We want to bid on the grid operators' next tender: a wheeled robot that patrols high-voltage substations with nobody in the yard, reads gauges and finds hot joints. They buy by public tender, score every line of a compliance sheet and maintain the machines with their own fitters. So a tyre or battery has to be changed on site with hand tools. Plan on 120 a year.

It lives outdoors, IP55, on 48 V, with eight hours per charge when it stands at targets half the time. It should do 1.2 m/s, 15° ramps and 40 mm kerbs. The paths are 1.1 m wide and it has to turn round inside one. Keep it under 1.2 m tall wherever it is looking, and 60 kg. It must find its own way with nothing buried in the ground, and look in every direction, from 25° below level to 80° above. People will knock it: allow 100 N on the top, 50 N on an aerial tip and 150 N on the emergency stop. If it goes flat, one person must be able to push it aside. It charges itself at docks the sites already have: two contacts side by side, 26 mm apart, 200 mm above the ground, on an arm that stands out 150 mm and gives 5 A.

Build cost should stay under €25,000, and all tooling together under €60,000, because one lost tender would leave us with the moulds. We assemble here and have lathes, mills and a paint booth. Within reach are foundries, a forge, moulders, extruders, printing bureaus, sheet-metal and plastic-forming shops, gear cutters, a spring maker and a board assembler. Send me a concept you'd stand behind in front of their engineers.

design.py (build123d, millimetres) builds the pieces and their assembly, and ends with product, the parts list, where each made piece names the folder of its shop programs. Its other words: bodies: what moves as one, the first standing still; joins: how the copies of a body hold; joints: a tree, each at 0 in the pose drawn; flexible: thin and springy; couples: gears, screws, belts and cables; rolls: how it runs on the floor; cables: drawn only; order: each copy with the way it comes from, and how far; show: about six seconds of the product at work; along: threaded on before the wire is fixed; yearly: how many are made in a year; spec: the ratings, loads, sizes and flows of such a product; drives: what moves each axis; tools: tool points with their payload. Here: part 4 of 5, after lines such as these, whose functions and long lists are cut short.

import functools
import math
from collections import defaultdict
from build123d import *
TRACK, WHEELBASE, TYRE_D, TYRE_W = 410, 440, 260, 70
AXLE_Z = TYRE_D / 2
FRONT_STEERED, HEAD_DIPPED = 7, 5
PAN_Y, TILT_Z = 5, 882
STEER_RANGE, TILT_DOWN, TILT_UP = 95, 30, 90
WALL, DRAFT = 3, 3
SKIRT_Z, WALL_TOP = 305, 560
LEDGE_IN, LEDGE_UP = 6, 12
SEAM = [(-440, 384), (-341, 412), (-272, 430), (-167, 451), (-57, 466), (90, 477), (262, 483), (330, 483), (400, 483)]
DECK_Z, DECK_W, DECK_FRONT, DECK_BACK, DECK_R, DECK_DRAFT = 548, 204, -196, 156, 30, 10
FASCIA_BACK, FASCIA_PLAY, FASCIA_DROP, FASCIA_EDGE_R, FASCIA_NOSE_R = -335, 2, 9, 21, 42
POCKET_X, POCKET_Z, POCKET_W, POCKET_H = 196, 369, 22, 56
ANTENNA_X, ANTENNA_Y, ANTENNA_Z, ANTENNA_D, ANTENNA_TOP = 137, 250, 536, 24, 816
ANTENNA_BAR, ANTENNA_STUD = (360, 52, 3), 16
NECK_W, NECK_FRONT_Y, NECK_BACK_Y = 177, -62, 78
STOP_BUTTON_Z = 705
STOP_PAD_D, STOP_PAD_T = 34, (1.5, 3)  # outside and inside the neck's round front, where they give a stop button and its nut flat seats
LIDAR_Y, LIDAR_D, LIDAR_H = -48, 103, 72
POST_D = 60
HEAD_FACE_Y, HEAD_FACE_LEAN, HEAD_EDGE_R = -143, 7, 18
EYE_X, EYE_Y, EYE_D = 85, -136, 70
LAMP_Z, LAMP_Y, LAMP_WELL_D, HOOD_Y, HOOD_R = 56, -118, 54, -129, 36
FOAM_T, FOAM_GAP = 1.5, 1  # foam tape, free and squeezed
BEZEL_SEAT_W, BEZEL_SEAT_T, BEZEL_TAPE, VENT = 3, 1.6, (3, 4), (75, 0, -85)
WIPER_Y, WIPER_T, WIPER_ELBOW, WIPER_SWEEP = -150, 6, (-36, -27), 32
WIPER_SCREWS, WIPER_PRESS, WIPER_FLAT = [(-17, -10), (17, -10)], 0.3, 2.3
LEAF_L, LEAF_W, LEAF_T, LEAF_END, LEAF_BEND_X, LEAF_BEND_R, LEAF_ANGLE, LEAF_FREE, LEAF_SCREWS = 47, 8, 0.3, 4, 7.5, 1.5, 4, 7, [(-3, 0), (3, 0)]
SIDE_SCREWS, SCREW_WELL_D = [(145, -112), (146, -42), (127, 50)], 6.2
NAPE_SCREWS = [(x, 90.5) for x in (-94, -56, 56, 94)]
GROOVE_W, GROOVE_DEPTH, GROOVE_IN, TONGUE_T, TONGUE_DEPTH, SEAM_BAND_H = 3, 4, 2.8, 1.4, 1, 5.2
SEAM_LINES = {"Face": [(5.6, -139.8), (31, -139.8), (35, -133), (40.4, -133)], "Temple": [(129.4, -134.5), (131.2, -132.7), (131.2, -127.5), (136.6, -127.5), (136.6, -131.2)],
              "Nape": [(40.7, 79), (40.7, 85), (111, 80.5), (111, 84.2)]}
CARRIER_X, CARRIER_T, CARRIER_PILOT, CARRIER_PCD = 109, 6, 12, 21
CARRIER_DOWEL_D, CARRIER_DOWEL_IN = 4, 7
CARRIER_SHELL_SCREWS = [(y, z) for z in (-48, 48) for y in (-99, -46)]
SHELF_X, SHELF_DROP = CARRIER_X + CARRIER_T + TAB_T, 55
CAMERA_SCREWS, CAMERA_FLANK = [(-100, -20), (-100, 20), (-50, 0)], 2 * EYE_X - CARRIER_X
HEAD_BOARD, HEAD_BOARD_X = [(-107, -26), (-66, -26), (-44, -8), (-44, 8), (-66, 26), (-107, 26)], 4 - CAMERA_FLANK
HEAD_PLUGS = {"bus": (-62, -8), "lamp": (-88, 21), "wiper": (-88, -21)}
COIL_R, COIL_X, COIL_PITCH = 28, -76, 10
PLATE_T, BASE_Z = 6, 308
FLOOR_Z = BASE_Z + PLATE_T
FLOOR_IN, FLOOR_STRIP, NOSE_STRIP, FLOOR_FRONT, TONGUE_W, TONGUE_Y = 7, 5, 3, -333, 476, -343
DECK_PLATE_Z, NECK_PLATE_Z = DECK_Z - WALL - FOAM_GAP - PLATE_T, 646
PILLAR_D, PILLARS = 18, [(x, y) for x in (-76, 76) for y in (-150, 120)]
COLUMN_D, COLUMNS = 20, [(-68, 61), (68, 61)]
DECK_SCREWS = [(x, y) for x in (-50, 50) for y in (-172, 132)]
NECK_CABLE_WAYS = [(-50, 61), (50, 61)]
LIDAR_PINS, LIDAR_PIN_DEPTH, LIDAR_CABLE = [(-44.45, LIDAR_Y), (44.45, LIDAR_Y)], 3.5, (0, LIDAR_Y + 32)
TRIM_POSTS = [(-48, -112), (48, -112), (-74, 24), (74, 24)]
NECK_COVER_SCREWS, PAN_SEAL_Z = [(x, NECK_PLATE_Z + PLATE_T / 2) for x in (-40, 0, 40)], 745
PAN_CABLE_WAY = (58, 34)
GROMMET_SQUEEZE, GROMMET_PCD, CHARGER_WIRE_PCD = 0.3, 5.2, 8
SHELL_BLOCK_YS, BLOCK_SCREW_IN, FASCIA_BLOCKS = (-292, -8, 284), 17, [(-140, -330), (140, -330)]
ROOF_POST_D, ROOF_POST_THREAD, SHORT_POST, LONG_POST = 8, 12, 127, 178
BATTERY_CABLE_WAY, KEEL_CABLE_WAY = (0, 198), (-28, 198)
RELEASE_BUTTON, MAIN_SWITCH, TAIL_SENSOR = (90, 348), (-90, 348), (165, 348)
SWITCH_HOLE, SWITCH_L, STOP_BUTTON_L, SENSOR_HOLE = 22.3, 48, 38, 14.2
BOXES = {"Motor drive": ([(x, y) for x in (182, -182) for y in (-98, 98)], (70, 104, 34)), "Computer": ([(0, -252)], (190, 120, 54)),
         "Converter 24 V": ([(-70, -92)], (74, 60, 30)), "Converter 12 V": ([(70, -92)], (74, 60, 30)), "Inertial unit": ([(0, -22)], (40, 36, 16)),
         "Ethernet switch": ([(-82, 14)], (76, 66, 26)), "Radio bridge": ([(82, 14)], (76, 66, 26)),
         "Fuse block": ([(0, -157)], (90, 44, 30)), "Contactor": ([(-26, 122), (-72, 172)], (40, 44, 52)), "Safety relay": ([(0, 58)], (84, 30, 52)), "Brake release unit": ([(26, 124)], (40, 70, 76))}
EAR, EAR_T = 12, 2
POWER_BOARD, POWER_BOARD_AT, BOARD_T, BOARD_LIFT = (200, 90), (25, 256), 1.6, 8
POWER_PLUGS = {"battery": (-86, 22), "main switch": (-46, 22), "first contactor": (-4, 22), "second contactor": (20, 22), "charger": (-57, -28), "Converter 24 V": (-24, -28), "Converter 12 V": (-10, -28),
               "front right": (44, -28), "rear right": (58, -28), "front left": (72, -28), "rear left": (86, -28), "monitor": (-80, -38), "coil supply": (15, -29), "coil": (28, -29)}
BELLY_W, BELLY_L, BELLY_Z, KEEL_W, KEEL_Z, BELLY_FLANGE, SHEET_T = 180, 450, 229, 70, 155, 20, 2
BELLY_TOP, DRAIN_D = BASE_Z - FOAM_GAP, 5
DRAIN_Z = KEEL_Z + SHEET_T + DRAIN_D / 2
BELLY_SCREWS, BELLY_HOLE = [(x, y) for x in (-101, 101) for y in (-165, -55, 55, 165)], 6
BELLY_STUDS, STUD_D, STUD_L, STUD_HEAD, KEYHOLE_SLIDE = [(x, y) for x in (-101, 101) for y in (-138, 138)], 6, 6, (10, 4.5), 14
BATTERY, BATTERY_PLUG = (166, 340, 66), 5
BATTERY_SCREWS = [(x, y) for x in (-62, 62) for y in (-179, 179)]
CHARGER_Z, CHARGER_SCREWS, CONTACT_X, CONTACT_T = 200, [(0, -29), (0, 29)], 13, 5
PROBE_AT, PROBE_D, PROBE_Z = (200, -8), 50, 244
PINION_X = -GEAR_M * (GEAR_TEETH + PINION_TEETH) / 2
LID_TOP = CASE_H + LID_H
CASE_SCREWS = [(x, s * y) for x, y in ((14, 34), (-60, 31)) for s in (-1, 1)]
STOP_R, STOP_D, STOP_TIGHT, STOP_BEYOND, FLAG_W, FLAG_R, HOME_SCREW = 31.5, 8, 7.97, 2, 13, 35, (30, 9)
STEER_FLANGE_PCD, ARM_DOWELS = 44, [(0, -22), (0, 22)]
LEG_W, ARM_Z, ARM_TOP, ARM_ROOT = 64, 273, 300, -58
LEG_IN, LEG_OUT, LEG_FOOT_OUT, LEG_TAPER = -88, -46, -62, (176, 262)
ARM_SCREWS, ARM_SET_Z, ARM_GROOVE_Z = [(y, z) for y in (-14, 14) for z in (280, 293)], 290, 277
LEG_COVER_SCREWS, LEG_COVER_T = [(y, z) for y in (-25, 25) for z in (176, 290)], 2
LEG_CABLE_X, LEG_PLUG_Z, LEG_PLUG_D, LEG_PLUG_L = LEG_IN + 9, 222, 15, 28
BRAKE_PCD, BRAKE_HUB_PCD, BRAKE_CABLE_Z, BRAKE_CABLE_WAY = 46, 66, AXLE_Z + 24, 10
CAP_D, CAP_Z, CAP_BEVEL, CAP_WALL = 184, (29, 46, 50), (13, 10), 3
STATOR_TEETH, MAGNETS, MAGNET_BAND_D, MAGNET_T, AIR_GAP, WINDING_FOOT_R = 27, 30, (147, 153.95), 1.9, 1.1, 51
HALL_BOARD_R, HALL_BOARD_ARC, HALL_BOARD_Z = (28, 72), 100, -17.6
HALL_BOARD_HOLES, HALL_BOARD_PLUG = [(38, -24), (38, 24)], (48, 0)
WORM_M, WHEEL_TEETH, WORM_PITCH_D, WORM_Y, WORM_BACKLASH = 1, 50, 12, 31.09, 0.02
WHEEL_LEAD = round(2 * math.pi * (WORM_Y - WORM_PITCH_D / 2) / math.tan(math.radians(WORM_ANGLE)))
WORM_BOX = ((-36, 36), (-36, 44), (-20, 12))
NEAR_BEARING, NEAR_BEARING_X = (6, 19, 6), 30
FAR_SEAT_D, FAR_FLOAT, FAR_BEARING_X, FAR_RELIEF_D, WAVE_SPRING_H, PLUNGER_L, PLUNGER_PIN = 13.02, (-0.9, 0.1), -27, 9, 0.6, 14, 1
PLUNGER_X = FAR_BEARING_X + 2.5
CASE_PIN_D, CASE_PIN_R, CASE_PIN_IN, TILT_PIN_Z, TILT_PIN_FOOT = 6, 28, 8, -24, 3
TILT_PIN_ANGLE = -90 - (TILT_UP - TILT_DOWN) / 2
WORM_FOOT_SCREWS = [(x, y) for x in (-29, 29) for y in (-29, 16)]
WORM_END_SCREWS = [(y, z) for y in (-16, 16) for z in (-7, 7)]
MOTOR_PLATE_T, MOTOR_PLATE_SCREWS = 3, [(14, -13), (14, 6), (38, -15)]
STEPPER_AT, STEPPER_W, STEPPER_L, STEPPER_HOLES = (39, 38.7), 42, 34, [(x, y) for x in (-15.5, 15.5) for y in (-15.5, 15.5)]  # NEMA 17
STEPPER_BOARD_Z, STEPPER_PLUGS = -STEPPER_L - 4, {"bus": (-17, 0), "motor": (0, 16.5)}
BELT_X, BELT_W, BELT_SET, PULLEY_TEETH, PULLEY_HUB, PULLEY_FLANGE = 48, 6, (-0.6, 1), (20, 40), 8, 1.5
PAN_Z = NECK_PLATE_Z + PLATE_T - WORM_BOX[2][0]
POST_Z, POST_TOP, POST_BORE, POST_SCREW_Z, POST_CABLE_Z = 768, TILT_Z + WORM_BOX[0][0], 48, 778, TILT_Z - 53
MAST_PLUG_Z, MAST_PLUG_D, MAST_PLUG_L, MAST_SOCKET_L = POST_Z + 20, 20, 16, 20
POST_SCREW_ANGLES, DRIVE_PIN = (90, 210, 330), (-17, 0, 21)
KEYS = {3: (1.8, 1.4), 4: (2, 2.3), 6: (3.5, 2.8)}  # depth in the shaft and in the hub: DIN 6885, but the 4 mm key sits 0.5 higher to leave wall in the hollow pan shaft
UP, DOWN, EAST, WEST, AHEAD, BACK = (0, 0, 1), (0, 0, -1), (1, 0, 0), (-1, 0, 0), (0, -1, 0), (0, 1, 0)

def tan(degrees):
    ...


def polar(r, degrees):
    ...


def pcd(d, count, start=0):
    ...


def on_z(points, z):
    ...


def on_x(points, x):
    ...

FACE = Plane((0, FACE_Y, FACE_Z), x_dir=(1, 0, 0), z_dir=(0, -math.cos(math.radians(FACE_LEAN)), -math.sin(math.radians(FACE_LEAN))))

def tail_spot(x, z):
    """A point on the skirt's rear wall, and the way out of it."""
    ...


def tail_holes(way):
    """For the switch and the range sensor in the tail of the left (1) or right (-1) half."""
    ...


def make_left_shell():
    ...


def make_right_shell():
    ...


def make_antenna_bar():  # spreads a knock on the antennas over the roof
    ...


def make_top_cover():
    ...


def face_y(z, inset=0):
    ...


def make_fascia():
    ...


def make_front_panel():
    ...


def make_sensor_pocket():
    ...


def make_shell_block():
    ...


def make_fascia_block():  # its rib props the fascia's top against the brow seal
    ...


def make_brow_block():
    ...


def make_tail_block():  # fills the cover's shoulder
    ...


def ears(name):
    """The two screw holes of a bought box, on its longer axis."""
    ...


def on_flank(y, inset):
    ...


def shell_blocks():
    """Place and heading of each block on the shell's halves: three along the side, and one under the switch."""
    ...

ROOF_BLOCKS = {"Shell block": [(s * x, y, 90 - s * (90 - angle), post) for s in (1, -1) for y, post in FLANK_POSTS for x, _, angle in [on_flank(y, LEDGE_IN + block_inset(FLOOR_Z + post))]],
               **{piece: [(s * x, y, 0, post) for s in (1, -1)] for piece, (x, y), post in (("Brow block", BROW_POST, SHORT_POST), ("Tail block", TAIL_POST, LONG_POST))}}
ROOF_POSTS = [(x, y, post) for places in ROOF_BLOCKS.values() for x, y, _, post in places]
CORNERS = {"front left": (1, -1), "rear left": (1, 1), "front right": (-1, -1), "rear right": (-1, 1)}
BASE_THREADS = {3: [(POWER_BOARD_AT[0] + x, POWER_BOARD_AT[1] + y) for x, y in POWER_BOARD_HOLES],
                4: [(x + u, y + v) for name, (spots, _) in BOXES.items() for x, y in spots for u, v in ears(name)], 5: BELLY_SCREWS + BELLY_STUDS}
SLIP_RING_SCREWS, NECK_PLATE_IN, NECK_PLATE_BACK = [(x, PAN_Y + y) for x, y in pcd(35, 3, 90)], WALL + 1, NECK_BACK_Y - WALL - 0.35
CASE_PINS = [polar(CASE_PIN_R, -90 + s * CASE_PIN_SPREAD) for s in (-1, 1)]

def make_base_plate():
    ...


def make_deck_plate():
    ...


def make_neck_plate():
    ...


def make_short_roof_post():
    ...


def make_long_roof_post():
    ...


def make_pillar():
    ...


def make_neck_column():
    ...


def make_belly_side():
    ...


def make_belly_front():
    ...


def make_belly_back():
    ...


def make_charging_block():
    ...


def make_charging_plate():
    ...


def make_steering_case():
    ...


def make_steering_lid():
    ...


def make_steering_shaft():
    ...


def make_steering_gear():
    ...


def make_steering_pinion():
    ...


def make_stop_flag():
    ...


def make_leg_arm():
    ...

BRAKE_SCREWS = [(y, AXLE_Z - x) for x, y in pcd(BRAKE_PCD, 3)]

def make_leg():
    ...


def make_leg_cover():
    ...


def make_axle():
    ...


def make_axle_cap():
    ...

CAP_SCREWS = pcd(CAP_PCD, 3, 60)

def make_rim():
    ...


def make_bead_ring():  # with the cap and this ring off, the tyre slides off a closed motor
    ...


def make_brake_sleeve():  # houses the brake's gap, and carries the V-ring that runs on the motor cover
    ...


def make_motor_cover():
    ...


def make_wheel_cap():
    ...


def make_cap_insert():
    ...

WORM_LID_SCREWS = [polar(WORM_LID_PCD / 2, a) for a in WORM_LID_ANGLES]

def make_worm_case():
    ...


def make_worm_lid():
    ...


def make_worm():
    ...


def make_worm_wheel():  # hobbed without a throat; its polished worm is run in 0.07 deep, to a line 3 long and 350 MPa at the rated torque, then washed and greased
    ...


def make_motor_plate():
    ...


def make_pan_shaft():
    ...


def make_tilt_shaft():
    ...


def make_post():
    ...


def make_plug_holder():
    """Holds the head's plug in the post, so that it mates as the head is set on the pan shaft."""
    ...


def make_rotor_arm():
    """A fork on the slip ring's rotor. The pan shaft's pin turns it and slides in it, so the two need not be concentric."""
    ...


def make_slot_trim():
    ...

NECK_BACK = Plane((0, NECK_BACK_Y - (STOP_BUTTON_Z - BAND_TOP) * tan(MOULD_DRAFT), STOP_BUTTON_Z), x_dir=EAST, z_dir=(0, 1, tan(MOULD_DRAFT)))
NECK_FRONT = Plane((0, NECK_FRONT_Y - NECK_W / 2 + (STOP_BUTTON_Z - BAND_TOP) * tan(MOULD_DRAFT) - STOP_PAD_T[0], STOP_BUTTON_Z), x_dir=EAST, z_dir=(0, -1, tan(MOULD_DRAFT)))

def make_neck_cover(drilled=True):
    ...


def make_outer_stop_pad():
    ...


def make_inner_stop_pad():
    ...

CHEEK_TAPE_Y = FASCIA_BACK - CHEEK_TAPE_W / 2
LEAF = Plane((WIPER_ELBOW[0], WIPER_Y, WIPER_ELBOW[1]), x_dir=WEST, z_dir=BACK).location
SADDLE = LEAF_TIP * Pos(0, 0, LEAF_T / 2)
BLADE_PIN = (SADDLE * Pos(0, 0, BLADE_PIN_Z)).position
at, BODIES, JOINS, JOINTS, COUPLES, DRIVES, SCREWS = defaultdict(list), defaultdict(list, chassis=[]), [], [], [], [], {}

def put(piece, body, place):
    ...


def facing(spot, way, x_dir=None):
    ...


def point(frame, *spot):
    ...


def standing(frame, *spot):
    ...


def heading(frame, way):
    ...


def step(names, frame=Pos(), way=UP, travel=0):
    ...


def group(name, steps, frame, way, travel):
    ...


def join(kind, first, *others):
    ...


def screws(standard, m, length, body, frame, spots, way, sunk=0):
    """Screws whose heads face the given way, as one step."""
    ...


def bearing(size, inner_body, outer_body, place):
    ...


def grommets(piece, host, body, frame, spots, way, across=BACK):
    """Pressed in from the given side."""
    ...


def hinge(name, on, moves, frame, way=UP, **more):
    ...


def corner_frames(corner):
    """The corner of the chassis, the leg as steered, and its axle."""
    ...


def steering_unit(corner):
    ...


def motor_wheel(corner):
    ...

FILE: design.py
def leg_and_wheel(corner):
    """The brake's field stays on the leg. The wheel comes off with its lead, whose plug passes the axle's seat."""
    leg, wheel = f"{corner} leg", f"{corner} wheel"
    _, steered, fixed = corner_frames(corner)
    hub, rolling = motor_wheel(corner)
    cap, inserts = put("Wheel cap", wheel, rolling), [put("Cap insert", wheel, rolling * Rot(0, 0, a)) for a in (60, 180, 300)]
    arm, upright, plug_at = put("Leg arm", leg, steered), put("Leg", leg, steered), steered * Pos(LEG_CABLE_X, 0, LEG_PLUG_Z)
    field, sleeve, lip = put("Brake field", leg, fixed), put("Brake sleeve", leg, fixed), put("Brake seal", leg, fixed * Pos(0, 0, -27))
    clip, connector = put("Plug clip", leg, plug_at * Pos(0, 0, 8)), [put(piece, leg, plug_at) for piece in ("Leg socket", "Wheel plug")]
    join("glue", cap, *inserts)
    join("glue", field, sleeve)
    join("press", sleeve, lip)
    join("glue", upright, clip)
    join("clamp", clip, connector[0])
    fork = [step(arm), step(upright, steered, WEST, 40), screws("ISO4762", 6, 30, leg, steered, on_x(ARM_SCREWS, LEG_IN + 12), WEST, 12), step(clip, steered, WEST, 25),
            *group(f"{corner} brake", [step(field), step(sleeve, fixed, UP, 30), step(lip, fixed, UP, 15)], fixed, UP, 20), screws("ISO4762", 4, 20, leg, steered, on_x(BRAKE_SCREWS, LEG_IN + 12), WEST, 12)]
    return [*group(leg, fork, steered, DOWN, 40), screws("ISO4762", 6, 20, leg, steered, on_z(pcd(STEER_FLANGE_PCD, 4, 45), ARM_Z + 13), DOWN, 13),
            *[screws("ISO4026", 4, 6, leg, steered, [(0, y + math.copysign(8.5, y), ARM_SET_Z)], (0, math.copysign(1, y), 0)) for _, y in ARM_DOWELS],
            *group(wheel, hub, fixed, UP, 160), step(connector, steered, WEST, 25),
            step(put("Axle washer", leg, fixed * Pos(0, 0, LEG_IN - 3)), fixed, DOWN, 35), step(put("Axle nut", leg, fixed * Pos(0, 0, LEG_IN - 11)), fixed, DOWN, 35),
            step(put("Leg cover", leg, steered * Plane.YZ.offset(LEG_IN - LEG_COVER_T).location), steered, WEST, 40), screws("ISO7380", 4, 8, leg, steered, on_x(LEG_COVER_SCREWS, LEG_IN - LEG_COVER_T), WEST),
            step(put("Axle cap", leg, fixed), fixed, DOWN, 40), *group(f"{corner} cap", [step(cap), *[step(insert, fixed, UP, 25) for insert in inserts]], fixed, UP, 30),
            screws("ISO10642", 3, 10, wheel, rolling, on_z(CAP_SCREWS, CAP_Z[2]), UP)]


def worm_drive(name, on, moves, frame, angle, piece, speed, **limits):
    """The steps that build the gearbox of pan or tilt, with its output turned by angle."""
    output, wall = frame * Rot(0, 0, angle), frame * Plane.YZ.location
    worm_at = frame * facing((0, WORM_Y, 0), EAST, AHEAD) * Rot(0, 0, angle * WHEEL_TEETH)
    motor = wall * Pos(*STEPPER_AT, WORM_BOX[0][1])
    fast, rotor = f"{name} worm", f"{name} rotor"
    case, lid, shaft, wheel = put("Worm case", on, frame), put("Worm lid", on, frame), put(piece, moves, output), put("Worm wheel", moves, output)
    lower, upper = (bearing(6806, moves, on, frame * Pos(0, 0, z)) for z in (-15, 8))
    far, near = bearing(686, fast, on, worm_at * Pos(0, 0, FAR_BEARING_X)), bearing(126, fast, on, worm_at * Pos(0, 0, NEAR_BEARING_X))
    worm, wheel_key, magnet = put("Worm", fast, worm_at), put("Key 4x12", moves, output * Pos(15 - KEYS[4][0], 0, 0)), put("Home magnet", moves, output * facing((0, 14.8, STEPPER_AT[1]), BACK))
    drive = [put("Stepper", on, motor), put("Stepper shaft", rotor, motor)]
    big_at, small_at = wall * Pos(WORM_Y, 0, BELT_X), wall * Pos(*STEPPER_AT, BELT_X)
    big, small, loop = put("Worm pulley", fast, big_at), put("Motor pulley", rotor, small_at), put("Belt", on, wall * Pos(0, 0, BELT_X))
    wave, pins = put("Wave spring", on, worm_at * Pos(0, 0, FAR_BEARING_X - WAVE_SPRING_H)), [put("Dowel 6x16", on, frame * facing((x, y, WORM_BOX[2][0] + CASE_PIN_IN), DOWN)) for x, y in CASE_PINS]
    plunger = put("Spring plunger", on, frame * facing((PLUNGER_X, WORM_Y + 6.5 + PLUNGER_PIN + PLUNGER_L, 0), BACK))
    join("press", case, lower[1], near[1], *pins)
    join("press", lid, upper[1])
    join("press", shaft, lower[0], upper[0], wheel_key)
    join("press", worm, far[0], near[0])
    join("glue", shaft, magnet)
    hinge(name, on, moves, frame, **limits)
    hinge(fast, on, fast, worm_at)
    hinge(rotor, on, rotor, motor)
    COUPLES.extend([{"follows": fast, "drive": name, "ratio": WHEEL_TEETH, "between": [worm, wheel]}, {"follows": rotor, "drive": fast, "between": [small, big], "belt": loop}])
    DRIVES.append({"joint": name, "by": drive, "rated": 3, "peak": 5, "speed": speed})
    core = [step(lid), step(upper, frame, DOWN, 15), step(shaft, frame, UP, 150), step(magnet, output, BACK, 30), step(wheel_key, output, EAST, 30), step(wheel, frame, DOWN, 130)]
    rear, plate_face = STEPPER_BOARD_Z, WORM_BOX[0][1] + MOTOR_PLATE_T
    spindle = [step(worm), step(far, frame, WEST, 10), step(near, frame, EAST, 40)]  # the worm takes its bearings on the bench, and goes in before the wheel, which twists into mesh
    built, lowered = group(f"{name} output", core, frame, UP, 150)
    return [step(case), step(pins, frame, DOWN, 15), step(lower, frame, UP, 40), step(wave, frame, EAST, 80), *group(fast, spindle, frame, EAST, 70),
            built, lowered | {"lead": WHEEL_LEAD, "at": standing(frame, 0, 0, 0)},
            screws("ISO10642", 3, 10, on, frame, on_z(WORM_LID_SCREWS, 17), UP), step(put("Circlip", moves, output * Pos(0, 0, -16.5)), frame, DOWN, 110), step(plunger, frame, BACK, 15),
            step(put("Motor plate", on, wall * Pos(0, 0, WORM_BOX[0][1])), frame, EAST, 30), screws("ISO4762", 3, 8, on, frame, on_x(MOTOR_PLATE_SCREWS, plate_face), EAST),
            step(drive, frame, WEST, 80), screws("ISO4762", 3, 8, on, motor, on_z(STEPPER_HOLES, MOTOR_PLATE_T), UP),
            step([put("Board spacer 4", on, motor * Pos(x, y, rear)) for x, y in STEPPER_HOLES], frame, WEST, 45), step(put("Stepper board", on, motor * Pos(0, 0, rear) * Rot(0, 180, 0)), frame, WEST, 45),
            screws("ISO7380", 3, 10, on, motor, on_z(STEPPER_HOLES, rear - BOARD_T), DOWN), step(put("Worm spacer", fast, worm_at * Pos(0, 0, WORM_BOX[0][1])), frame, EAST, 35),
            step([big, small], frame, EAST, 30), step(put("Worm nut", fast, big_at * Pos(0, 0, BELT_W + PULLEY_FLANGE)), frame, EAST, 15),
            screws("ISO4026", 3, 5, fast, big_at, [(8, 0, -4.7)], EAST), screws("ISO4026", 3, 5, rotor, small_at, [(7.5, 0, -4.7)], EAST),
            {"put": [loop], "in_place": "wound"}]  # the belt is endless, and is eased over the flanges with the motor slid in


def chassis():
    plate, seal = (put(piece, "chassis", Pos(0, 0, BASE_Z)) for piece in ("Base plate", "Floor seal"))
    gasket, spacers = put("Belly gasket", "chassis", Pos(0, 0, BASE_Z)), [put("Belly spacer", "chassis", Pos(x, y, BELLY_TOP)) for x, y in BELLY_SCREWS]
    corners = [put("Corner seal", "chassis", Pos(0, 0, (BASE_Z - NOSE_STRIP + FLOOR_Z) / 2) * Rot(0, angle, 0)) for angle in (0, 180)]
    join("glue", plate, seal, gasket, strip := put("Nose seal", "chassis", Pos(0, TONGUE_Y, BASE_Z)), *corners)
    join("press", gasket, *spacers)  # the sponge keeps them captive, and they limit its squeeze to a third
    steps = [step(plate), step(seal, travel=15), step([gasket, strip], way=DOWN, travel=10), step(corners, way=AHEAD, travel=15), step(spacers, way=DOWN, travel=10),
             step([put("Belly stud", "chassis", facing((x, y, BASE_Z - STUD_L), DOWN)) for x, y in BELLY_STUDS], way=DOWN, travel=20),
             step([put("Pillar", "chassis", Pos(x, y, FLOOR_Z)) for x, y in PILLARS], travel=20),
             screws("ISO4762", 8, 20, "chassis", Pos(), on_z(PILLARS, BASE_Z), DOWN),
             *[grommets(piece, plate, "chassis", Pos(), on_z(spots, FLOOR_Z), UP, EAST) for piece, spots in (("Battery grommet", [BATTERY_CABLE_WAY]), ("Charger grommet", [KEEL_CABLE_WAY]))],
             step(put("Gas probe", "chassis", Pos(*PROBE_AT, BASE_Z)), way=DOWN, travel=30), step(put("Bulkhead nut", "chassis", Pos(*PROBE_AT, FLOOR_Z)), travel=20)]
    for corner in CORNERS:
        steps += [*group(f"{corner} steering unit", steering_unit(corner), Pos(), UP, 60), screws("ISO4762", 5, 16, "chassis", corner_frames(corner)[0], on_z(CASE_SCREWS, BASE_Z), DOWN)]
    for name, (spots, _) in BOXES.items():
        steps += [step([put(name, "chassis", Pos(x, y, FLOOR_Z)) for x, y in spots], travel=200),
                  screws("ISO7380", 4, 8, "chassis", Pos(), [(x + u, y + v, FLOOR_Z + EAR_T) for x, y in spots for u, v in ears(name)], UP)]
    steps += [step([put("Board spacer 8", "chassis", Pos(x, y, FLOOR_Z)) for x, y in BASE_THREADS[3]], travel=20), step(put("Power board", "chassis", Pos(*POWER_BOARD_AT, FLOOR_Z + BOARD_LIFT)), travel=200),
              screws("ISO4762", 3, 16, "chassis", Pos(), on_z(BASE_THREADS[3], FLOOR_Z + BOARD_LIFT + BOARD_T), UP)]
    return steps


def belly():
    left, right = (put("Belly side", "chassis", Rot(0, 0, angle)) for angle in (0, 180))
    front, back = [put(piece, "chassis", Plane.XZ.offset(y).location) for piece, y in (("Belly front", BELLY_L / 2 - SHEET_T), ("Belly back", -BELLY_L / 2))]
    join("weld", left, right, front, back)  # TIG, from outside
    join("weld", right, front, back)
    charger = facing((0, BELLY_L / 2, CHARGER_Z), BACK, WEST)
    insulator, inserts = put("Charging block", "chassis", charger), [put("Insert M4", "chassis", charger * facing((x, y, 0), DOWN)) for x, y in CHARGER_SCREWS]
    contacts = [(-CONTACT_X, 0), (CONTACT_X, 0)]
    plates, drain = [put("Charging plate", "chassis", charger * Pos(x, y, 12)) for x, y in contacts], put("Drain valve", "chassis", facing((0, BELLY_L / 2, DRAIN_Z), BACK))
    join("press", insulator, *inserts)
    join("press", back, drain)
    join("glue", insulator, back, *plates)  # bedded in sealant; the screws hold them
    block_steps = [step(insulator), step(inserts, charger, DOWN, 10), step(plates, charger, UP, 30),
                   screws("ISO10642", 5, 30, "chassis", charger, on_z(contacts, 17), UP),
                   *[step([put(piece, "chassis", charger * Pos(x, y, z)) for x, y in contacts], charger, DOWN, 16) for piece, z in (("Nut M5", -4.7), ("Ring lug", -4.7), ("Nut M5", -10.4))]]
    steps = [step(left), step(right, way=WEST, travel=10), step(front, way=AHEAD, travel=10), step(back, way=BACK, travel=10), step(drain, way=BACK, travel=10), *group("charging contacts", block_steps, charger, UP, 20),
             screws("ISO4762", 4, 8, "chassis", charger, on_z(CHARGER_SCREWS, -SHEET_T), DOWN), step(put("Battery", "chassis", Pos(0, 0, BELLY_Z + SHEET_T)), travel=90),
             step([put("Sealing washer", "chassis", Pos(x, y, BELLY_Z - 1)) for x, y in BATTERY_SCREWS], way=DOWN, travel=10), screws("ISO7380", 5, 10, "chassis", Pos(), on_z(BATTERY_SCREWS, BELLY_Z - 1), DOWN)]
    way_out = [(0, 0, FOAM_GAP + SHEET_T + 0.1 - STUD_L), (0, KEYHOLE_SLIDE, 0), (0, 0, -8), (0, 600, 0)]
    return [{"group": "belly", "steps": steps}, {"put": ["@belly"], "path": [heading(Pos(), move) for move in way_out]}, screws("ISO7380", 5, 10, "chassis", Pos(), on_z(BELLY_SCREWS, BELLY_TOP - SHEET_T), DOWN)]


def deck():
    top = DECK_PLATE_Z + PLATE_T
    tape, spacers = put("Deck tape", "chassis", Pos(0, 0, top)), [put("Deck spacer", "chassis", Pos(x, y, top)) for x, y in DECK_SCREWS]
    join("glue", "Deck plate-1", tape, *spacers)
    join("glue", "Lidar-1", collar := put("Lidar seal", "chassis", Pos(0, LIDAR_Y, top)))
    mast = [step(put("Deck plate", "chassis", Pos(0, 0, DECK_PLATE_Z))), step([put("Neck column", "chassis", Pos(x, y, top)) for x, y in COLUMNS], travel=20),
            screws("ISO4762", 8, 20, "chassis", Pos(), on_z(COLUMNS, DECK_PLATE_Z), DOWN), step([put(piece, "chassis", Pos(0, LIDAR_Y, top)) for piece in ("Lidar", "Lidar window")], travel=20),
            step(put("Lidar screw", "chassis", facing((0, LIDAR_Y, DECK_PLATE_Z), DOWN)), way=DOWN, travel=20),
            *[grommets(f"{ways} grommet", "Deck plate-1", "chassis", Pos(), [(*spot, DECK_PLATE_Z)], DOWN) for ways, spot in zip(("Single", "Triple", "Double"), (LIDAR_CABLE, *NECK_CABLE_WAYS))],
            step(collar, travel=80), step(tape, travel=110), step(spacers, travel=10)]
    return [*group("deck", mast, Pos(), UP, 40), screws("ISO10642", 8, 20, "chassis", Pos(), on_z(PILLARS, top), UP)]


def glued_blocks(piece, shell, places):
    blocks, inserts = [put(piece, "chassis", place) for place in places], [put("Insert M4", "chassis", place * Rot(180, 0, 0)) for place in places]
    join("glue", shell, *blocks)
    for one, insert in zip(blocks, inserts):
        join("press", one, insert)
    return blocks, step(inserts, way=DOWN, travel=25), screws("ISO4762", 4, 12, "chassis", Pos(), on_z([point(place, 0, 0, 0)[:2] for place in places], BASE_Z), DOWN)


def roof():
    cover, seal, brow = (put(piece, "chassis", Pos()) for piece in ("Top cover", "Shell seal", "Brow trim"))
    under, spots = ANTENNA_Z - WALL - 0.1 - ANTENNA_BAR[2], [(-ANTENNA_X, ANTENNA_Y), (ANTENNA_X, ANTENNA_Y)]
    bar = put("Antenna bar", "chassis", Pos(0, ANTENNA_Y, under))
    feet = [put("Neck foot tape", "chassis", Pos(0, 0, DECK_Z + FOAM_T / 2) * Rot(0, angle, 0)) for angle in (0, 180)]
    join("glue", cover, seal, brow, bar, *feet)
    steps, fixings = [step(cover), step(feet, travel=10), step(bar, way=DOWN, travel=70)], []
    for piece, places in ROOF_BLOCKS.items():
        blocks, inserts, fixing = glued_blocks(piece, cover, [Pos(x, y, FLOOR_Z + post) * Rot(0, 0, angle) for x, y, angle, post in places])
        steps += [step(blocks, way=DOWN, travel=70), inserts]
        fixings.append(fixing)
    steps += [step(seal, way=DOWN, travel=130), step(brow, way=AHEAD, travel=30),
              step([put("Antenna", "chassis", Pos(x, y, ANTENNA_Z)) for x, y in spots], travel=30), step([put("Bulkhead nut", "chassis", Pos(x, y, under - 8)) for x, y in spots], way=DOWN, travel=20),
              step([put("Stud M4x16", "chassis", Pos(x, y, FLOOR_Z + post + 6)) for x, y, post in ROOF_POSTS], way=DOWN, travel=20),
              step([put(f"{'Short' if post == SHORT_POST else 'Long'} roof post", "chassis", Pos(x, y, FLOOR_Z)) for x, y, post in ROOF_POSTS], way=DOWN, travel=20)]
    return [*group("roof", steps, Pos(), UP, 340), step([put("Deck washer", "chassis", Pos(x, y, DECK_Z)) for x, y in DECK_SCREWS], travel=10),
            screws("ISO7380", 4, 12, "chassis", Pos(), on_z(DECK_SCREWS, DECK_Z + 1), UP), *fixings]


def nose():
    fascia = put("Fascia", "chassis", Pos())
    panel, lamp = put("Front panel", "chassis", FACE.offset(0.2).location), put("Front lamp", "chassis", FACE.offset(-WALL - 0.1).location)
    pockets = [put("Sensor pocket", "chassis", Pos(x, 0, 0)) for x in (-POCKET_X, POCKET_X)]
    sensors = [put("Range sensor", "chassis", facing((x, face_y(POCKET_Z) + 22, POCKET_Z), BACK)) for x in (-POCKET_X, POCKET_X)]
    join("glue", fascia, panel, lamp, *pockets)
    for pocket, sensor in zip(pockets, sensors):
        join("glue", pocket, sensor)
    blocks, inserts, fixing = glued_blocks("Fascia block", fascia, [Pos(x, y, FLOOR_Z) for x, y in FASCIA_BLOCKS])
    steps = [step(fascia), step(panel, way=AHEAD, travel=20), step(lamp, way=BACK, travel=70), step(pockets, way=BACK, travel=70), step(sensors, way=BACK, travel=40), step(blocks, way=BACK, travel=70), inserts]
    join("glue", fascia, seal := put("Brow seal", "chassis", Pos()))
    x, y, angle = on_flank(CHEEK_TAPE_Y, LEDGE_IN + WALL + FASCIA_PLAY + 0.1 + (SEAM[1][1] - SKIRT_Z) * tan(DRAFT))
    for way in (1, -1):
        join("glue", fascia, tape := put("Cheek tape", "chassis", Pos(way * x, y) * Rot(0, 0, 90 - way * (90 - angle))))
        steps.append(step(tape, way=(way, 0, 0), travel=10))
    return [*group("nose", [*steps, step(seal, travel=60)], Pos(), AHEAD, 60), fixing]


def panel_steps(switch, place, grip=WALL):
    return [step(put(switch, "chassis", place), place, UP, 60), step(put("Switch nut", "chassis", place * Pos(0, 0, -grip - 6)), place, DOWN, 50)]


def flank(way, piece, switch):
    shell, (switch_at, sensor_at) = put(piece, "chassis", Pos()), (spot.location for spot, _ in tail_holes(way))
    join("glue", shell, sensor := put("Range sensor", "chassis", sensor_at * Pos(0, 0, -WALL) * Rot(180, 0, 0)))
    blocks, inserts, fixing = glued_blocks("Shell block", shell, [Pos(x, y, FLOOR_Z) * Rot(0, 0, angle) for x, y, angle in shell_blocks() if x * way > 0])
    join("glue", shell, trim := put(piece.replace("shell", "cheek trim"), "chassis", Pos()))
    steps = [step(shell), step(trim, way=AHEAD, travel=15), step(blocks, way=DOWN, travel=40), inserts, *panel_steps(switch, switch_at), step(sensor, sensor_at, DOWN, 20)]
    if way > 0:
        join("glue", shell, seal := put("Tail seal", "chassis", Pos()))
        steps.append(step(seal, way=WEST, travel=10))
    return [*group(piece.lower(), steps, Pos(), (way, 0, 0), 280), fixing]


PAN = Pos(0, PAN_Y, PAN_Z) * Rot(0, 0, -90)
TILT = facing((0, PAN_Y, TILT_Z), WEST, UP)
HEAD = Pos(0, PAN_Y, TILT_Z) * Rot(HEAD_DIPPED, 0, 0)


def neck():
    top, ring_at = NECK_PLATE_Z + PLATE_T, Pos(0, PAN_Y, NECK_PLATE_Z)
    rings = [put("Slip ring", "chassis", ring_at), put("Slip ring rotor", "turret", ring_at)]
    arm, cover, seal = put("Rotor arm", "turret", ring_at * Pos(0, 0, 28) * Rot(0, 0, -90)), put("Neck cover", "chassis", Pos()), put("Pan seal", "chassis", Pos(0, PAN_Y, PAN_SEAL_Z))
    join("glue", arm, rings[1])
    join("glue", "Pan shaft-1", socket_copy := put("Mast socket", "turret", PAN * Pos(0, 0, MAST_PLUG_Z - PAN_Z)))
    join("press", cover, seal)
    pads = [put(piece, "chassis", Pos()) for piece in ("Outer stop pad", "Inner stop pad")]
    join("glue", cover, *pads)
    drive = [step(put("Neck plate", "chassis", Pos(0, 0, NECK_PLATE_Z))), grommets("Double grommet", "Neck plate-1", "chassis", Pos(), [(*PAN_CABLE_WAY, top)], UP),
             *group("pan gearbox", worm_drive("pan", "chassis", "turret", PAN, 0, "Pan shaft", 60), Pos(), UP, 20),
             screws("ISO4762", 4, 12, "chassis", PAN, on_z(WORM_FOOT_SCREWS, NECK_PLATE_Z - PAN_Z), DOWN), screws("ISO4026", 3, 10, "turret", PAN, [DRIVE_PIN], WEST),
             *group("slip ring", [step(rings), step(arm, travel=15)], Pos(), DOWN, 60), screws("ISO7380", 3, 8, "chassis", Pos(), on_z(SLIP_RING_SCREWS, NECK_PLATE_Z - 2.5), DOWN), step(socket_copy, travel=30)]
    return [step(put("Slot trim", "chassis", Pos()), travel=120), *group("pan drive", drive, Pos(), UP, 30), screws("ISO4762", 8, 20, "chassis", Pos(), on_z(COLUMNS, top), UP),
            screws("TAPPING", 3.5, 16, "chassis", Pos(), on_z(TRIM_POSTS, top), UP), *group("neck cover", [step(cover), step(seal, way=DOWN, travel=125), *panel_steps("Stop button", NECK_BACK.location),
                                   step(pads[0], way=AHEAD, travel=15), step(pads[1], way=BACK, travel=15), *panel_steps("Stop button", NECK_FRONT.location, sum(STOP_PAD_T) + WALL)], Pos(), UP, 165),
            screws("ISO7380", 3, 10, "chassis", Pos(), [(x, NECK_BACK_Y - 0.2, z) for x, z in NECK_COVER_SCREWS], BACK)]


def tilt_core(post_at):
    """The tilt drive on its post, with both cameras."""
    post, shield, output = put("Post", "turret", post_at), put("Slot shield", "turret", Pos(0, PAN_Y, TILT_Z)), TILT * Rot(0, 0, -HEAD_DIPPED)
    holder, mast_plug_copy = put("Plug holder", "turret", post_at), put("Mast plug", "turret", post_at * Pos(0, 0, MAST_PLUG_Z))
    tilt = worm_drive("tilt", "turret", "head", TILT, -HEAD_DIPPED, "Tilt shaft", 40, range=[HEAD_DIPPED - TILT_DOWN, HEAD_DIPPED + TILT_UP])
    radial = output * Rot(0, 0, TILT_PIN_ANGLE)
    stop_pin = put("Dowel 6x30", "head", radial * facing((TILT_PIN_FOOT, 0, TILT_PIN_Z), EAST))
    join("glue", post, shield, holder)
    join("glue", holder, mast_plug_copy)
    join("press", "Tilt shaft-1", stop_pin)
    steps = [*tilt, step(stop_pin, radial, EAST, 40), step(shield, way=EAST, travel=170), step(post, way=DOWN, travel=60),
             screws("ISO4762", 4, 14, "turret", TILT, on_x(WORM_END_SCREWS, WORM_BOX[0][0] - 8), WEST), grommets("Triple grommet", post, "turret", post_at, [(0, -POST_D / 2, POST_CABLE_Z)], AHEAD, EAST),
             *group("head plug", [step(holder), step(mast_plug_copy, way=DOWN, travel=20)], Pos(), DOWN, 80)]
    for way, piece in ((1, "Thermal imager"), (-1, "Zoom camera")):
        face, out = way * (CARRIER_X + CARRIER_T), (way, 0, 0)
        join("press", "Tilt shaft-1", pin := put("Dowel 4x12", "head", HEAD * facing((way * (CARRIER_X - CARRIER_DOWEL_IN), 0, -CARRIER_PCD / 2), out)))
        carrier = [step(put("Camera carrier", "head", HEAD * Plane.YZ.offset(min(face, way * CARRIER_X)).location)), step(put(piece, "head", HEAD * Pos(way * EYE_X, 0, 0)), HEAD, (-way, 0, 0), 20),
                   screws("ISO7380", 4, 12, "head", HEAD, on_x(CAMERA_SCREWS, face), out)]
        if way > 0:
            join("glue", f"{piece}-1", sachet := put("Desiccant", "head", HEAD * Pos(CAMERA_FLANK, -88, 0) * Rot(0, -90, 0)))
            carrier += [step(sachet, HEAD, WEST, 10)]
        else:
            carrier += [step([put("Board spacer M4", "head", HEAD * facing(spot, EAST)) for spot in on_x(CAMERA_SCREWS, -CAMERA_FLANK)], HEAD, EAST, 10),
                        step(put("Head board", "head", HEAD * Plane.YZ.offset(HEAD_BOARD_X).location), HEAD, EAST, 10),
                        screws("ISO7380", 4, 12, "head", HEAD, on_x(CAMERA_SCREWS, HEAD_BOARD_X + BOARD_T), EAST)]
        steps += [step(pin, HEAD, out, 15), *group(piece.lower(), carrier, HEAD, out, 70), screws("ISO7380", 4, 14, "head", HEAD, on_x(pcd(CARRIER_PCD, 3, 90), face), out)]
    return steps


def head():
    post_at, sides = PAN * Pos(0, 0, -PAN_Z), (1, -1)
    steps, seam = tilt_core(post_at), [HEAD * Pos(0, 0, -GROOVE_DEPTH / 2) * Rot(0, angle, 0) for angle in (0, 180)]
    lower, upper = put("Lower head", "head", HEAD), put("Upper head", "head", HEAD)
    lamp = [put(piece, "head", HEAD * facing((0, LAMP_Y, LAMP_Z), AHEAD)) for piece in ("Head lamp", "Head lamp lens")]
    wiper = [put("Wiper motor", "head", HEAD), put("Wiper shaft", "wiper", HEAD)]
    well, bracket, boot = put("Lamp well", "head", HEAD), put("Wiper bracket", "head", HEAD), put("Wiper boot", "head", HEAD * facing((0, HEAD_FACE_Y, 0), AHEAD))
    vent, wipers = put("Vent patch", "head", HEAD * Pos(VENT)), [put(f"{half} slot seal", "head", HEAD) for half in ("Lower", "Upper")]
    seam_tapes = [put(f"{name} tape", "head", place) for name in SEAM_LINES for place in seam]
    join("glue", lower, bracket, vent, wipers[0], *seam_tapes)
    chin = [step(lower), step(vent, HEAD, UP, 90), step(wipers[0], HEAD, UP, 90), step(bracket, HEAD, BACK, 15), step(seam_tapes, HEAD, UP, 10),
            *group("wiper drive", [step(wiper), step(boot, HEAD, AHEAD, 20)], HEAD, UP, 40), screws("TAPPING", 2.9, 9.5, "head", HEAD, [(x, HEAD_FACE_Y + 17, z) for x, z in WIPER_SCREWS], BACK)]
    for way, piece in zip(sides, ("Germanium window", "Glass window")):
        bezel, tape = (put(part, "head", HEAD * Pos(way * EYE_X, 0, 0)) for part in ("Eye bezel", "Bezel tape"))
        join("glue", bezel, window := put(piece, "head", HEAD * facing((way * EYE_X, EYE_Y, 0), BACK)), tape, lower)
        chin += group(piece.lower(), [step(bezel), step(window, HEAD, BACK, 15), step(tape, HEAD, BACK, 15)], HEAD, AHEAD, 30)
    join("glue", well, upper, lamp[0])
    join("glue", *lamp)  # the lamp is bought with its lens sealed in
    tapes = [put(piece, "head", HEAD) for piece in ("Left head tape", "Right head tape")]
    join("glue", upper, wipers[1], *tapes)
    shell_screws = lambda length, spots, x: [screws("ISO7380", 4, length, "head", HEAD, on_x(spots, way * x), (way, 0, 0)) for way in sides]
    steps += [*group("chin", chin, HEAD, DOWN, 170), *[step(put(piece, "head", HEAD), HEAD, UP, 120) for piece in ("Left shelf", "Right shelf")],
              *shell_screws(12, CARRIER_SHELL_SCREWS[:2], SHELF_X + SHEET_T),
              *group("brow", [step(upper), step(wipers[1], HEAD, DOWN, 45), step(well, HEAD, AHEAD, 45), step(lamp, HEAD, AHEAD, 55)], HEAD, UP, 100),
              screws("TAPPING", 2.9, 16, "head", HEAD, on_z(NAPE_SCREWS, -7), DOWN), *shell_screws(10, CARRIER_SHELL_SCREWS[2:], SHELF_X)]
    for way, side, tape, place in zip(sides, ("left", "right"), tapes, seam):
        top, bottom, strip = *(put(f"{half} {side} side", "head", HEAD) for half in ("Upper", "Lower")), put("Dome tape", "head", place)
        join("glue", bottom, strip)
        steps += [step(tape, HEAD, (way, 0, 0), 50), step(top, HEAD, (way, 0, 0), 50), {"group": f"{side} cheek", "steps": [step(bottom), step(strip, HEAD, UP, 10)]},
                  {"put": [f"@{side} cheek"], "path": [heading(HEAD, (0, 0, -TONGUE_DEPTH - 0.5)), heading(HEAD, (way * 50, 0, 0))]},
                  screws("TAPPING", 2.9, 16, "head", HEAD, [(way * x, y, -7) for x, y in SIDE_SCREWS], DOWN)]
    arm, leaf, rocker = put("Wiper arm", "wiper", HEAD * Plane.XZ.offset(-WIPER_Y).location), put("Wiper leaf", "wiper", HEAD * LEAF), HEAD * LEAF * Pos(BLADE_PIN)
    blade = [put("Wiper saddle", "wiper", HEAD * LEAF * SADDLE), *[put(piece, "blade", rocker) for piece in ("Wiper spine", "Wiper blade")]]
    hinge("wiper", "head", "wiper", HEAD * Pos(0, WIPER_Y, 0), BACK, range=[0, WIPER_SWEEP])
    hinge("blade", "wiper", "blade", rocker, BACK, range=[-1, 1], slack=True)  # it rocks freely as far as the glass lets it, so it lies on the glass from end to end
    DRIVES.append({"joint": "wiper", "by": wiper, "rated": 0.2, "peak": 0.4, "speed": 120})
    steps += [*group("wiper", [step(arm), step(leaf, HEAD, BACK, 10), screws("ISO7380", 2.5, 6, "wiper", HEAD * LEAF, on_z(LEAF_SCREWS, LEAF_T), UP),
                               step(blade, HEAD * LEAF * SADDLE, UP, 10), screws("ISO7380", 2.5, 4, "wiper", HEAD * LEAF * SADDLE, [(0, 0, -LEAF_T)], DOWN)], HEAD, AHEAD, 25),
              step(put("Wiper washer", "wiper", HEAD * facing((0, WIPER_Y - WIPER_T, 0), AHEAD)), HEAD, AHEAD, 10), screws("ISO7380", 3, 6, "wiper", HEAD, [(0, WIPER_Y - WIPER_T - 0.8, 0)], AHEAD)]
    return [*group("head", steps, Pos(), UP, 40), *[screws("ISO10642", 4, 12, "turret", post_at, [(*polar(POST_D / 2, a), POST_SCREW_Z)], (*polar(1, a), 0)) for a in POST_SCREW_ANGLES]]


# The roof comes down on the nose. The covers that open the electrics go on last, so they come off first.
ORDER = [*chassis(), *deck(), *nose(), *roof(), *[one for corner in CORNERS for one in leg_and_wheel(corner)], *belly(), *neck(), *head(),
         *flank(1, "Left shell", "Release button"), *flank(-1, "Right shell", "Main switch")]

# ================================================================ cables
def cable(d, colour, *runs):
    """A cable along straight runs, each (body, frame, points), with its corners bent to 3.2 diameters."""
    spots, through = [(body, Vector(standing(frame, *p))) for body, frame, points in runs for p in points], []
    ways = [(b - a).normalized() for (_, a), (_, b) in zip(spots, spots[1:])]
    for (body, p), before, after in zip(spots, ways[:1] + ways, ways + ways[-1:]):
        back = 3.2 * d * tan(before.get_angle(after) / 2)
        for q, way in ((p - before * back, before), (p + after * back, after)) if back > 0.5 else ((p, after),):
            if not through or (q - Vector(through[-1][1])).dot(way) > 0.5:
                through.append([body, [round(v, 2) for v in q], [round(v, 3) for v in way]])
    return {"d": d, "finish": f"{colour} rubber", "through": through}


def fixed(d, colour, *points):
    return cable(d, colour, ("chassis", Pos(), points))


def socket(name, x=0, copy=0):
    """A place in the row of sockets on a bought box."""
    spots, size = BOXES[name]
    return spots[copy][0] + x, spots[copy][1], FLOOR_Z + size[2]


def plug(name, x=0):
    return POWER_BOARD_AT[0] + POWER_PLUGS[name][0] + x, POWER_BOARD_AT[1] + POWER_PLUGS[name][1], FLOOR_Z + BOARD_LIFT + BOARD_T


def drop(end, z):
    """From height z straight down into a socket."""
    return [(*end[:2], z), end]


def jumper(d, colour, start, end, z, *by):
    return fixed(d, colour, *drop(start, z)[::-1], *on_z(by, z), *drop(end, z))


def drive_socket(corner, slot):
    sx, sy = CORNERS[corner]
    return socket("Motor drive", sx * (27 - 9 * slot), (sx < 0) * 2 + (sy > 0))


def corner_cables(corner):
    (sx, sy), leg, (unit, steered, axle) = CORNERS[corner], f"{corner} leg", corner_frames(corner)
    hall, sheath_end, (x, y, _) = axle * Pos(0, 0, HALL_BOARD_Z) * Rot(0, 180, 0), -27, drive_socket(corner, 0)
    loop = lambda slot, z: ("chassis", Pos(), drop(drive_socket(corner, slot), z))
    phases = [cable(2.7, "yellow", (leg, axle, [(u, v, sheath_end), (u, v, z), (-WINDING_FOOT_R, v, z)])) for u, v, z in ((2.9, 0, -9.2), (0.5, -1.5, -11.8), (0.5, 1.5, -11.8))]
    signals = cable(3, "grey", (leg, axle, [(-2.4, 0, sheath_end), (-2.4, 0, -15)]), (leg, hall, [(HALL_BOARD_PLUG[0] - 6, 0, -2)]))
    lead = cable(7.5, "black", (leg, steered, [(sheath_end, 0, AXLE_Z), (LEG_CABLE_X, 0, AXLE_Z), (LEG_CABLE_X, 0, LEG_PLUG_Z - LEG_PLUG_L)]))
    brake = cable(3, "blue", (leg, steered, [(LEG_FOOT_OUT, 0, BRAKE_CABLE_Z), (-72, 0, BRAKE_CABLE_Z), (-72, 0, 180), (-72, 13, 194), (LEG_CABLE_X, 19, 246), (LEG_CABLE_X, LEG_PLUG_D / 2, 246)]))
    # From the sealed foot of the steering shaft it is free for 560 mm, so a full lock twists it by 170 degrees a metre.
    wheel = cable(8, "black", (leg, steered, [(LEG_CABLE_X, 0, LEG_PLUG_Z + LEG_PLUG_L), (LEG_CABLE_X, 0, 297), (1.5, 0, 274), (1.5, 0, 400)]),
                  ("chassis", Pos(), [(sx * (TRACK / 2 + 1.5), sy * WHEELBASE / 2, 482), (x, sy * 14, 482), (x, sy * 14, 400)]), loop(0, 400))
    servo_z = FLOOR_Z + LID_TOP + 93
    steering = cable(6, "orange", ("chassis", unit, [(PINION_X - 32, 0, servo_z), (PINION_X - 54, 0, servo_z), (PINION_X - 54, -sx * sy * 50, 420)]), loop(4, 420))
    home = cable(2.5, "grey", ("chassis", unit, [(HOME_SCREW[0], HOME_SCREW[1] - 17, FLOOR_Z + LID_TOP + 3), (HOME_SCREW[0], -32, FLOOR_Z + LID_TOP + 3), (HOME_SCREW[0] - 4, -32, 405), (16, -sx * sy * 60, 405)]), loop(2, 405))
    supply = jumper(5, "red", plug(corner), drive_socket(corner, 6), 380 + 6 * list(CORNERS).index(corner), (sx * 104, 200), (sx * 104, drive_socket(corner, 6)[1] + 40))
    return [*phases, signals, lead, brake, wheel, steering, home, supply]


def chassis_cables():
    terminal, tail = (0, BATTERY[1] / 2 + BATTERY_PLUG, BELLY_Z + SHEET_T + 25), lambda spot, z: point(tail_spot(*spot).location, 0, 0, z)
    ring = list(CORNERS)
    bus = [socket("Safety relay", 34), *[drive_socket(ring[k], slot) for k in (1, 0, 2, 3) for slot in (5, 3)]]
    brakes = [socket("Brake release unit", 12), *[drive_socket(ring[k], 1) for k in (1, 0, 2, 3)]]
    deck_way = lambda x, y, end, z: [(x, y, z), *drop(end, z)]
    return [
        fixed(7, "red", terminal, (*BATTERY_CABLE_WAY, terminal[2]), (*BATTERY_CABLE_WAY, 375), *drop(plug("battery"), 375)),
        *[fixed(3.5, colour, (s * CONTACT_X, BELLY_L / 2 - 7.2, CHARGER_Z + 17), (s * CONTACT_X, BELLY_L / 2 - 7.2, 245), (*way, 285), (*way, 352 + 2 * s), *drop(plug("charger", 2.5 * s), 352 + 2 * s))
          for s, colour in ((-1, "black"), (1, "red")) for way in [(KEEL_CABLE_WAY[0] + s * CHARGER_WIRE_PCD / 2, KEEL_CABLE_WAY[1])]],
        fixed(7, "red", tail(MAIN_SWITCH, -SWITCH_L), tail(MAIN_SWITCH, -115), (MAIN_SWITCH[0], 230, 410), *drop(plug("main switch"), 410)),
        *[jumper(7, "red", plug(name), socket("Contactor", -8, k), z, *by) for k, (name, z, by) in enumerate((("first contactor", 414, [(-14, 236)]), ("second contactor", 428, [])))],
        jumper(4, "red", plug("Converter 24 V"), socket("Converter 24 V", 28), 437),
        jumper(4, "red", plug("Converter 12 V"), socket("Converter 12 V", -28), 436),
        jumper(3, "violet", plug("monitor"), socket("Computer", -45), 443),
        fixed(3, "blue", tail(RELEASE_BUTTON, -SWITCH_L), tail(RELEASE_BUTTON, -90), (60, 225, 412), *drop(socket("Brake release unit"), 412)),
        jumper(3, "yellow", socket("Safety relay", 6), socket("Brake release unit", -6), 404),
        jumper(3, "blue", socket("Fuse block", -20), socket("Brake release unit", -12), 418, (-8, 30)),
        *[jumper(4, "blue", a, b, 424 - 6 * (k % 2), *[(76, 88)] * (k == 0)) for k, (a, b) in enumerate(zip(brakes, brakes[1:]))],
        jumper(4, "yellow", socket("Safety relay", -12), socket("Contactor", 8), 385),
        jumper(3, "yellow", socket("Safety relay", -5.5), socket("Contactor", 4, 1), 397, (-6, 140)),
        jumper(3, "yellow", socket("Safety relay"), plug("coil supply"), 404, (4, 160)),
        jumper(3, "yellow", plug("coil"), socket("Contactor", 12, 1), 408, (20, 200)),
        *[jumper(5, "blue", socket(name), socket("Fuse block", x), 372) for name, x in (("Converter 24 V", -40), ("Converter 12 V", 40))],
        jumper(6, "blue", socket("Fuse block", -10), socket("Safety relay", -34), 406),
        *[jumper(4, "violet", a, b, 412, *by) for a, b, by in zip(bus[::2], bus[1::2], ([(100, 80)], [], [], []))],
        jumper(3, "violet", bus[-1], socket("Computer", -85), 426, (-120, -130)),
        jumper(4, "blue", socket("Fuse block", -30), socket("Computer", -30), 392),
        *[jumper(4, "blue", socket("Fuse block", x), socket("Ethernet switch", to), z) for x, to, z in ((10, 26, 366), (20, 32, 374))],
        jumper(4, "green", socket("Ethernet switch", 18), socket("Computer", -15), 400),
        jumper(4, "green", socket("Ethernet switch", 6), socket("Radio bridge", -28), 384),
        jumper(3, "grey", socket("Inertial unit"), socket("Computer"), 386),
        jumper(3, "grey", (*PROBE_AT, BASE_Z + 16), socket("Computer", 55), 432, (120, -60), (100, -190)),
        fixed(3, "blue", point(FACE.location, 0, 0, -WALL - 10.1), point(FACE.location, 0, 0, -90), (14, -210, 410), *drop(socket("Fuse block", 30), 410)),
        *[fixed(3, "grey", (s * POCKET_X, face_y(POCKET_Z) + 36, POCKET_Z), (s * POCKET_X, -315, POCKET_Z), (s * 120, -300, 395), *drop(socket("Computer", s * 70), 395)) for s in (-1, 1)],
        *[fixed(3, "grey", tail(spot, -WALL - 14), tail(spot, -50), (s * 160, 270, 400), (s * 120, 225, 448), (s * 96, -190, 448), *drop(socket("Computer", 22 + 8 * s), 448))
          for s in (-1, 1) for spot in [(s * TAIL_SENSOR[0], TAIL_SENSOR[1])]],
        fixed(4, "green", (*LIDAR_CABLE, DECK_PLATE_Z + PLATE_T), *deck_way(*LIDAR_CABLE, socket("Ethernet switch", -6), 470)),
        *[fixed(4, "black", (s * ANTENNA_X, ANTENNA_Y, ANTENNA_Z - ANTENNA_STUD), (s * ANTENNA_X, ANTENNA_Y, 503), (s * 40, 180, 490), (s * 30, 90, 490), *drop(socket("Radio bridge", 14 + 12 * s), 490)) for s in (-1, 1)],
    ]


def mast_cables():
    under, rotor_top, hole = NECK_PLATE_Z - 2.5, NECK_PLATE_Z + 36, -POST_D / 2
    (right, y), (left, _) = NECK_CABLE_WAYS
    pan_board, tilt_board = (frame * Plane.YZ.location * Pos(*STEPPER_AT, WORM_BOX[0][1] + STEPPER_BOARD_Z) * Rot(0, 180, 0) for frame in (PAN, TILT))
    bus, (mx, my), (wx, wy), trio = STEPPER_PLUGS["bus"], STEPPER_PLUGS["motor"], PAN_CABLE_WAY, pcd(GROMMET_PCD, 3, 90)
    rise = lambda start, z, x, y: [*drop(start, z)[::-1], (x, y, z), (x, y, 630)]
    post = lambda k, *onward: ("turret", Pos(0, PAN_Y), [(-trio[k][0], -trio[k][1], MAST_PLUG_Z + MAST_PLUG_L), *[(x, -trio[k][1], POST_CABLE_Z + trio[k][0]) for x in (-trio[k][0], hole - 22 - 5 * k)], *onward])
    board_plug = lambda name, out=0, pin=0: (HEAD_BOARD_X + BOARD_T + out, HEAD_PLUGS[name][0] + pin, HEAD_PLUGS[name][1])
    pan_plug, stop_terminal, half = point(pan_board, *bus, BOARD_T), point(NECK_BACK.location, 10, 0, 6 - STOP_BUTTON_L), GROMMET_PCD / 2
    back_stop, front_stop = (point(seat.location, -10, 0, 6 - STOP_BUTTON_L) for seat in (NECK_BACK, NECK_FRONT))
    axis, coil = Pos(0, PAN_Y, TILT_Z), [(COIL_X + COIL_PITCH * k / 12, *polar(COIL_R, -90 - 30 * k)) for k in range(13)]
    feeds = [("violet", socket("Safety relay", -23), 462), ("green", socket("Ethernet switch", -18), 476), ("green", socket("Ethernet switch", -30), 482)]
    return [
        fixed(4, "violet", *rise(socket("Safety relay", 23), 456, left, y - half), (wx, wy - half, 633), (wx, wy - half, pan_plug[2]), pan_plug),
        fixed(4, "yellow", *rise(socket("Safety relay", 12), 468, left, y + half), (wx, wy + half, 637), (wx, wy + half, STOP_BUTTON_Z), (40, *stop_terminal[1:]), stop_terminal),
        fixed(4, "yellow", back_stop, (-40, *back_stop[1:]), (-40, *front_stop[1:]), front_stop),
        *[fixed(4, colour, *rise(start, z, right + u, y + v), (2 * u, PAN_Y + 2 * v, 630), (2 * u, PAN_Y + 2 * v, under)) for (colour, start, z), (u, v) in zip(feeds, trio)],
        *[cable(4, colour, ("turret", Pos(u, PAN_Y + v), [(0, 0, rotor_top), (0, 0, MAST_PLUG_Z - MAST_SOCKET_L)])) for (colour, _, _), (u, v) in zip(feeds, trio)],
        cable(4, "violet", post(1), ("turret", tilt_board, [(bus[0], 21, 42), (*bus, 30), (*bus, BOARD_T)])),
        cable(4, "green", post(2, (-98, -trio[2][1], POST_CABLE_Z + trio[2][0])), ("head", HEAD, [(-98, 36, -44), (-EYE_X - 4, 22, -20), (-EYE_X, -10, -22), (-EYE_X, -34, -22)])),
        cable(4, "green", post(0, (hole - 22, -40, POST_CABLE_Z), (52, -40, POST_CABLE_Z), (62, 0, POST_CABLE_Z)), ("head", HEAD, [(EYE_X, 28, -30), (EYE_X, 0, -22), (EYE_X, -34, -22)])),
        cable(4, "violet", ("turret", tilt_board, [(bus[0], bus[1] + 4, BOARD_T), (bus[0], bus[1] + 4, 22)]), ("turret", axis, [(COIL_X, 26, -COIL_R), *coil[:6]]), ("head", axis, coil[6:]),
              ("head", HEAD, [(COIL_X + COIL_PITCH + 2, -14, -COIL_R + 1), (-37, -36, -22), board_plug("bus", 18), board_plug("bus")])),
        *[cable(2.5, "black", (body, frame, [(mx, my, BOARD_T), (mx, my, 13), (mx, my + 16, 13), (mx, my + 16, -14), (mx, STEPPER_W / 2, -14)])) for body, frame in (("chassis", pan_board), ("turret", tilt_board))],
        *[cable(1.5, colour, ("head", HEAD, [board_plug("lamp", 0, pin), board_plug("lamp", 16, pin), (-28, pin - 82, LAMP_Z), (pin, pin - 82, LAMP_Z), (pin, LAMP_Y + 20, LAMP_Z)]))
          for colour, pin in (("red", -1), ("black", 1))],
        *[cable(1.5, colour, ("head", HEAD, [board_plug("wiper", 0, pin), board_plug("wiper", 16, pin), (-28, pin - 110, 2), (-12, pin - 110, 2)])) for colour, pin in (("black", -2), ("red", 0), ("white", 2))],
    ]


CABLES = [*[one for corner in CORNERS for one in corner_cables(corner)], *chassis_cables(), *mast_cables()]


# ================================================================ the robot
def copies(piece, shape):
    return [place * shape for place in at[piece]]


if __name__ == "__main__":
    assembly = Compound(children=[
        *copies("Base plate", make_base_plate()),  # Base plate
        *copies("Deck plate", make_deck_plate()),  # Deck plate
        *copies("Neck plate", make_neck_plate()),  # Neck plate
        *copies("Pillar", make_pillar()),  # Pillar
        *copies("Neck column", make_neck_column()),  # Neck column
        *copies("Short roof post", make_short_roof_post()),  # Short roof post
        *copies("Long roof post", make_long_roof_post()),  # Long roof post
        *copies("Belly side", make_belly_side()),  # Belly side
        *copies("Belly front", make_belly_front()),  # Belly front
        *copies("Belly back", make_belly_back()),  # Belly back
        *copies("Charging block", make_charging_block()),  # Charging block
        *copies("Charging plate", make_charging_plate()),  # Charging plate
        *copies("Left shell", make_left_shell()),  # Left shell
        *copies("Right shell", make_right_shell()),  # Right shell
        *copies("Antenna bar", make_antenna_bar()),  # Antenna bar
        *copies("Top cover", make_top_cover()),  # Top cover
        *copies("Fascia", make_fascia()),  # Fascia
        *copies("Front panel", make_front_panel()),  # Front panel
        *copies("Sensor pocket", make_sensor_pocket()),  # Sensor pocket
        *copies("Shell block", make_shell_block()),  # Shell block
        *copies("Fascia block", make_fascia_block()),  # Fascia block
        *copies("Brow block", make_brow_block()),  # Brow block
        *copies("Tail block", make_tail_block()),  # Tail block
        *copies("Steering case", make_steering_case()),  # Steering case
        *copies("Steering lid", make_steering_lid()),  # Steering lid
        *copies("Steering shaft", make_steering_shaft()),  # Steering shaft
        *copies("Steering gear", make_steering_gear()),  # Steering gear
        *copies("Steering pinion", make_steering_pinion()),  # Steering pinion
        *copies("Stop flag", make_stop_flag()),  # Stop flag
        *copies("Leg arm", make_leg_arm()),  # Leg arm
        *copies("Leg", make_leg()),  # Leg
        *copies("Leg cover", make_leg_cover()),  # Leg cover
        *copies("Axle", make_axle()),  # Axle
        *copies("Axle cap", make_axle_cap()),  # Axle cap
        *copies("Rim", make_rim()),  # Rim
        *copies("Bead ring", make_bead_ring()),  # Bead ring
        *copies("Brake sleeve", make_brake_sleeve()),  # Brake sleeve
        *copies("Motor cover", make_motor_cover()),  # Motor cover
        *copies("Wheel cap", make_wheel_cap()),  # Wheel cap
        *copies("Cap insert", make_cap_insert()),  # Cap insert
        *copies("Worm case", make_worm_case()),  # Worm case
        *copies("Worm lid", make_worm_lid()),  # Worm lid
        *copies("Worm", make_worm()),  # Worm
        *copies("Worm wheel", make_worm_wheel()),  # Worm wheel
        *copies("Motor plate", make_motor_plate()),  # Motor plate
        *copies("Pan shaft", make_pan_shaft()),  # Pan shaft
        *copies("Tilt shaft", make_tilt_shaft()),  # Tilt shaft
        *copies("Post", make_post()),  # Post
        *copies("Plug holder", make_plug_holder()),  # Plug holder
        *copies("Rotor arm", make_rotor_arm()),  # Rotor arm
        *copies("Slot trim", make_slot_trim()),  # Slot trim
        *copies("Neck cover", make_neck_cover()),  # Neck cover
        *copies("Outer stop pad", make_outer_stop_pad()),  # Outer stop pad
        *copies("Inner stop pad", make_inner_stop_pad()),  # Inner stop pad
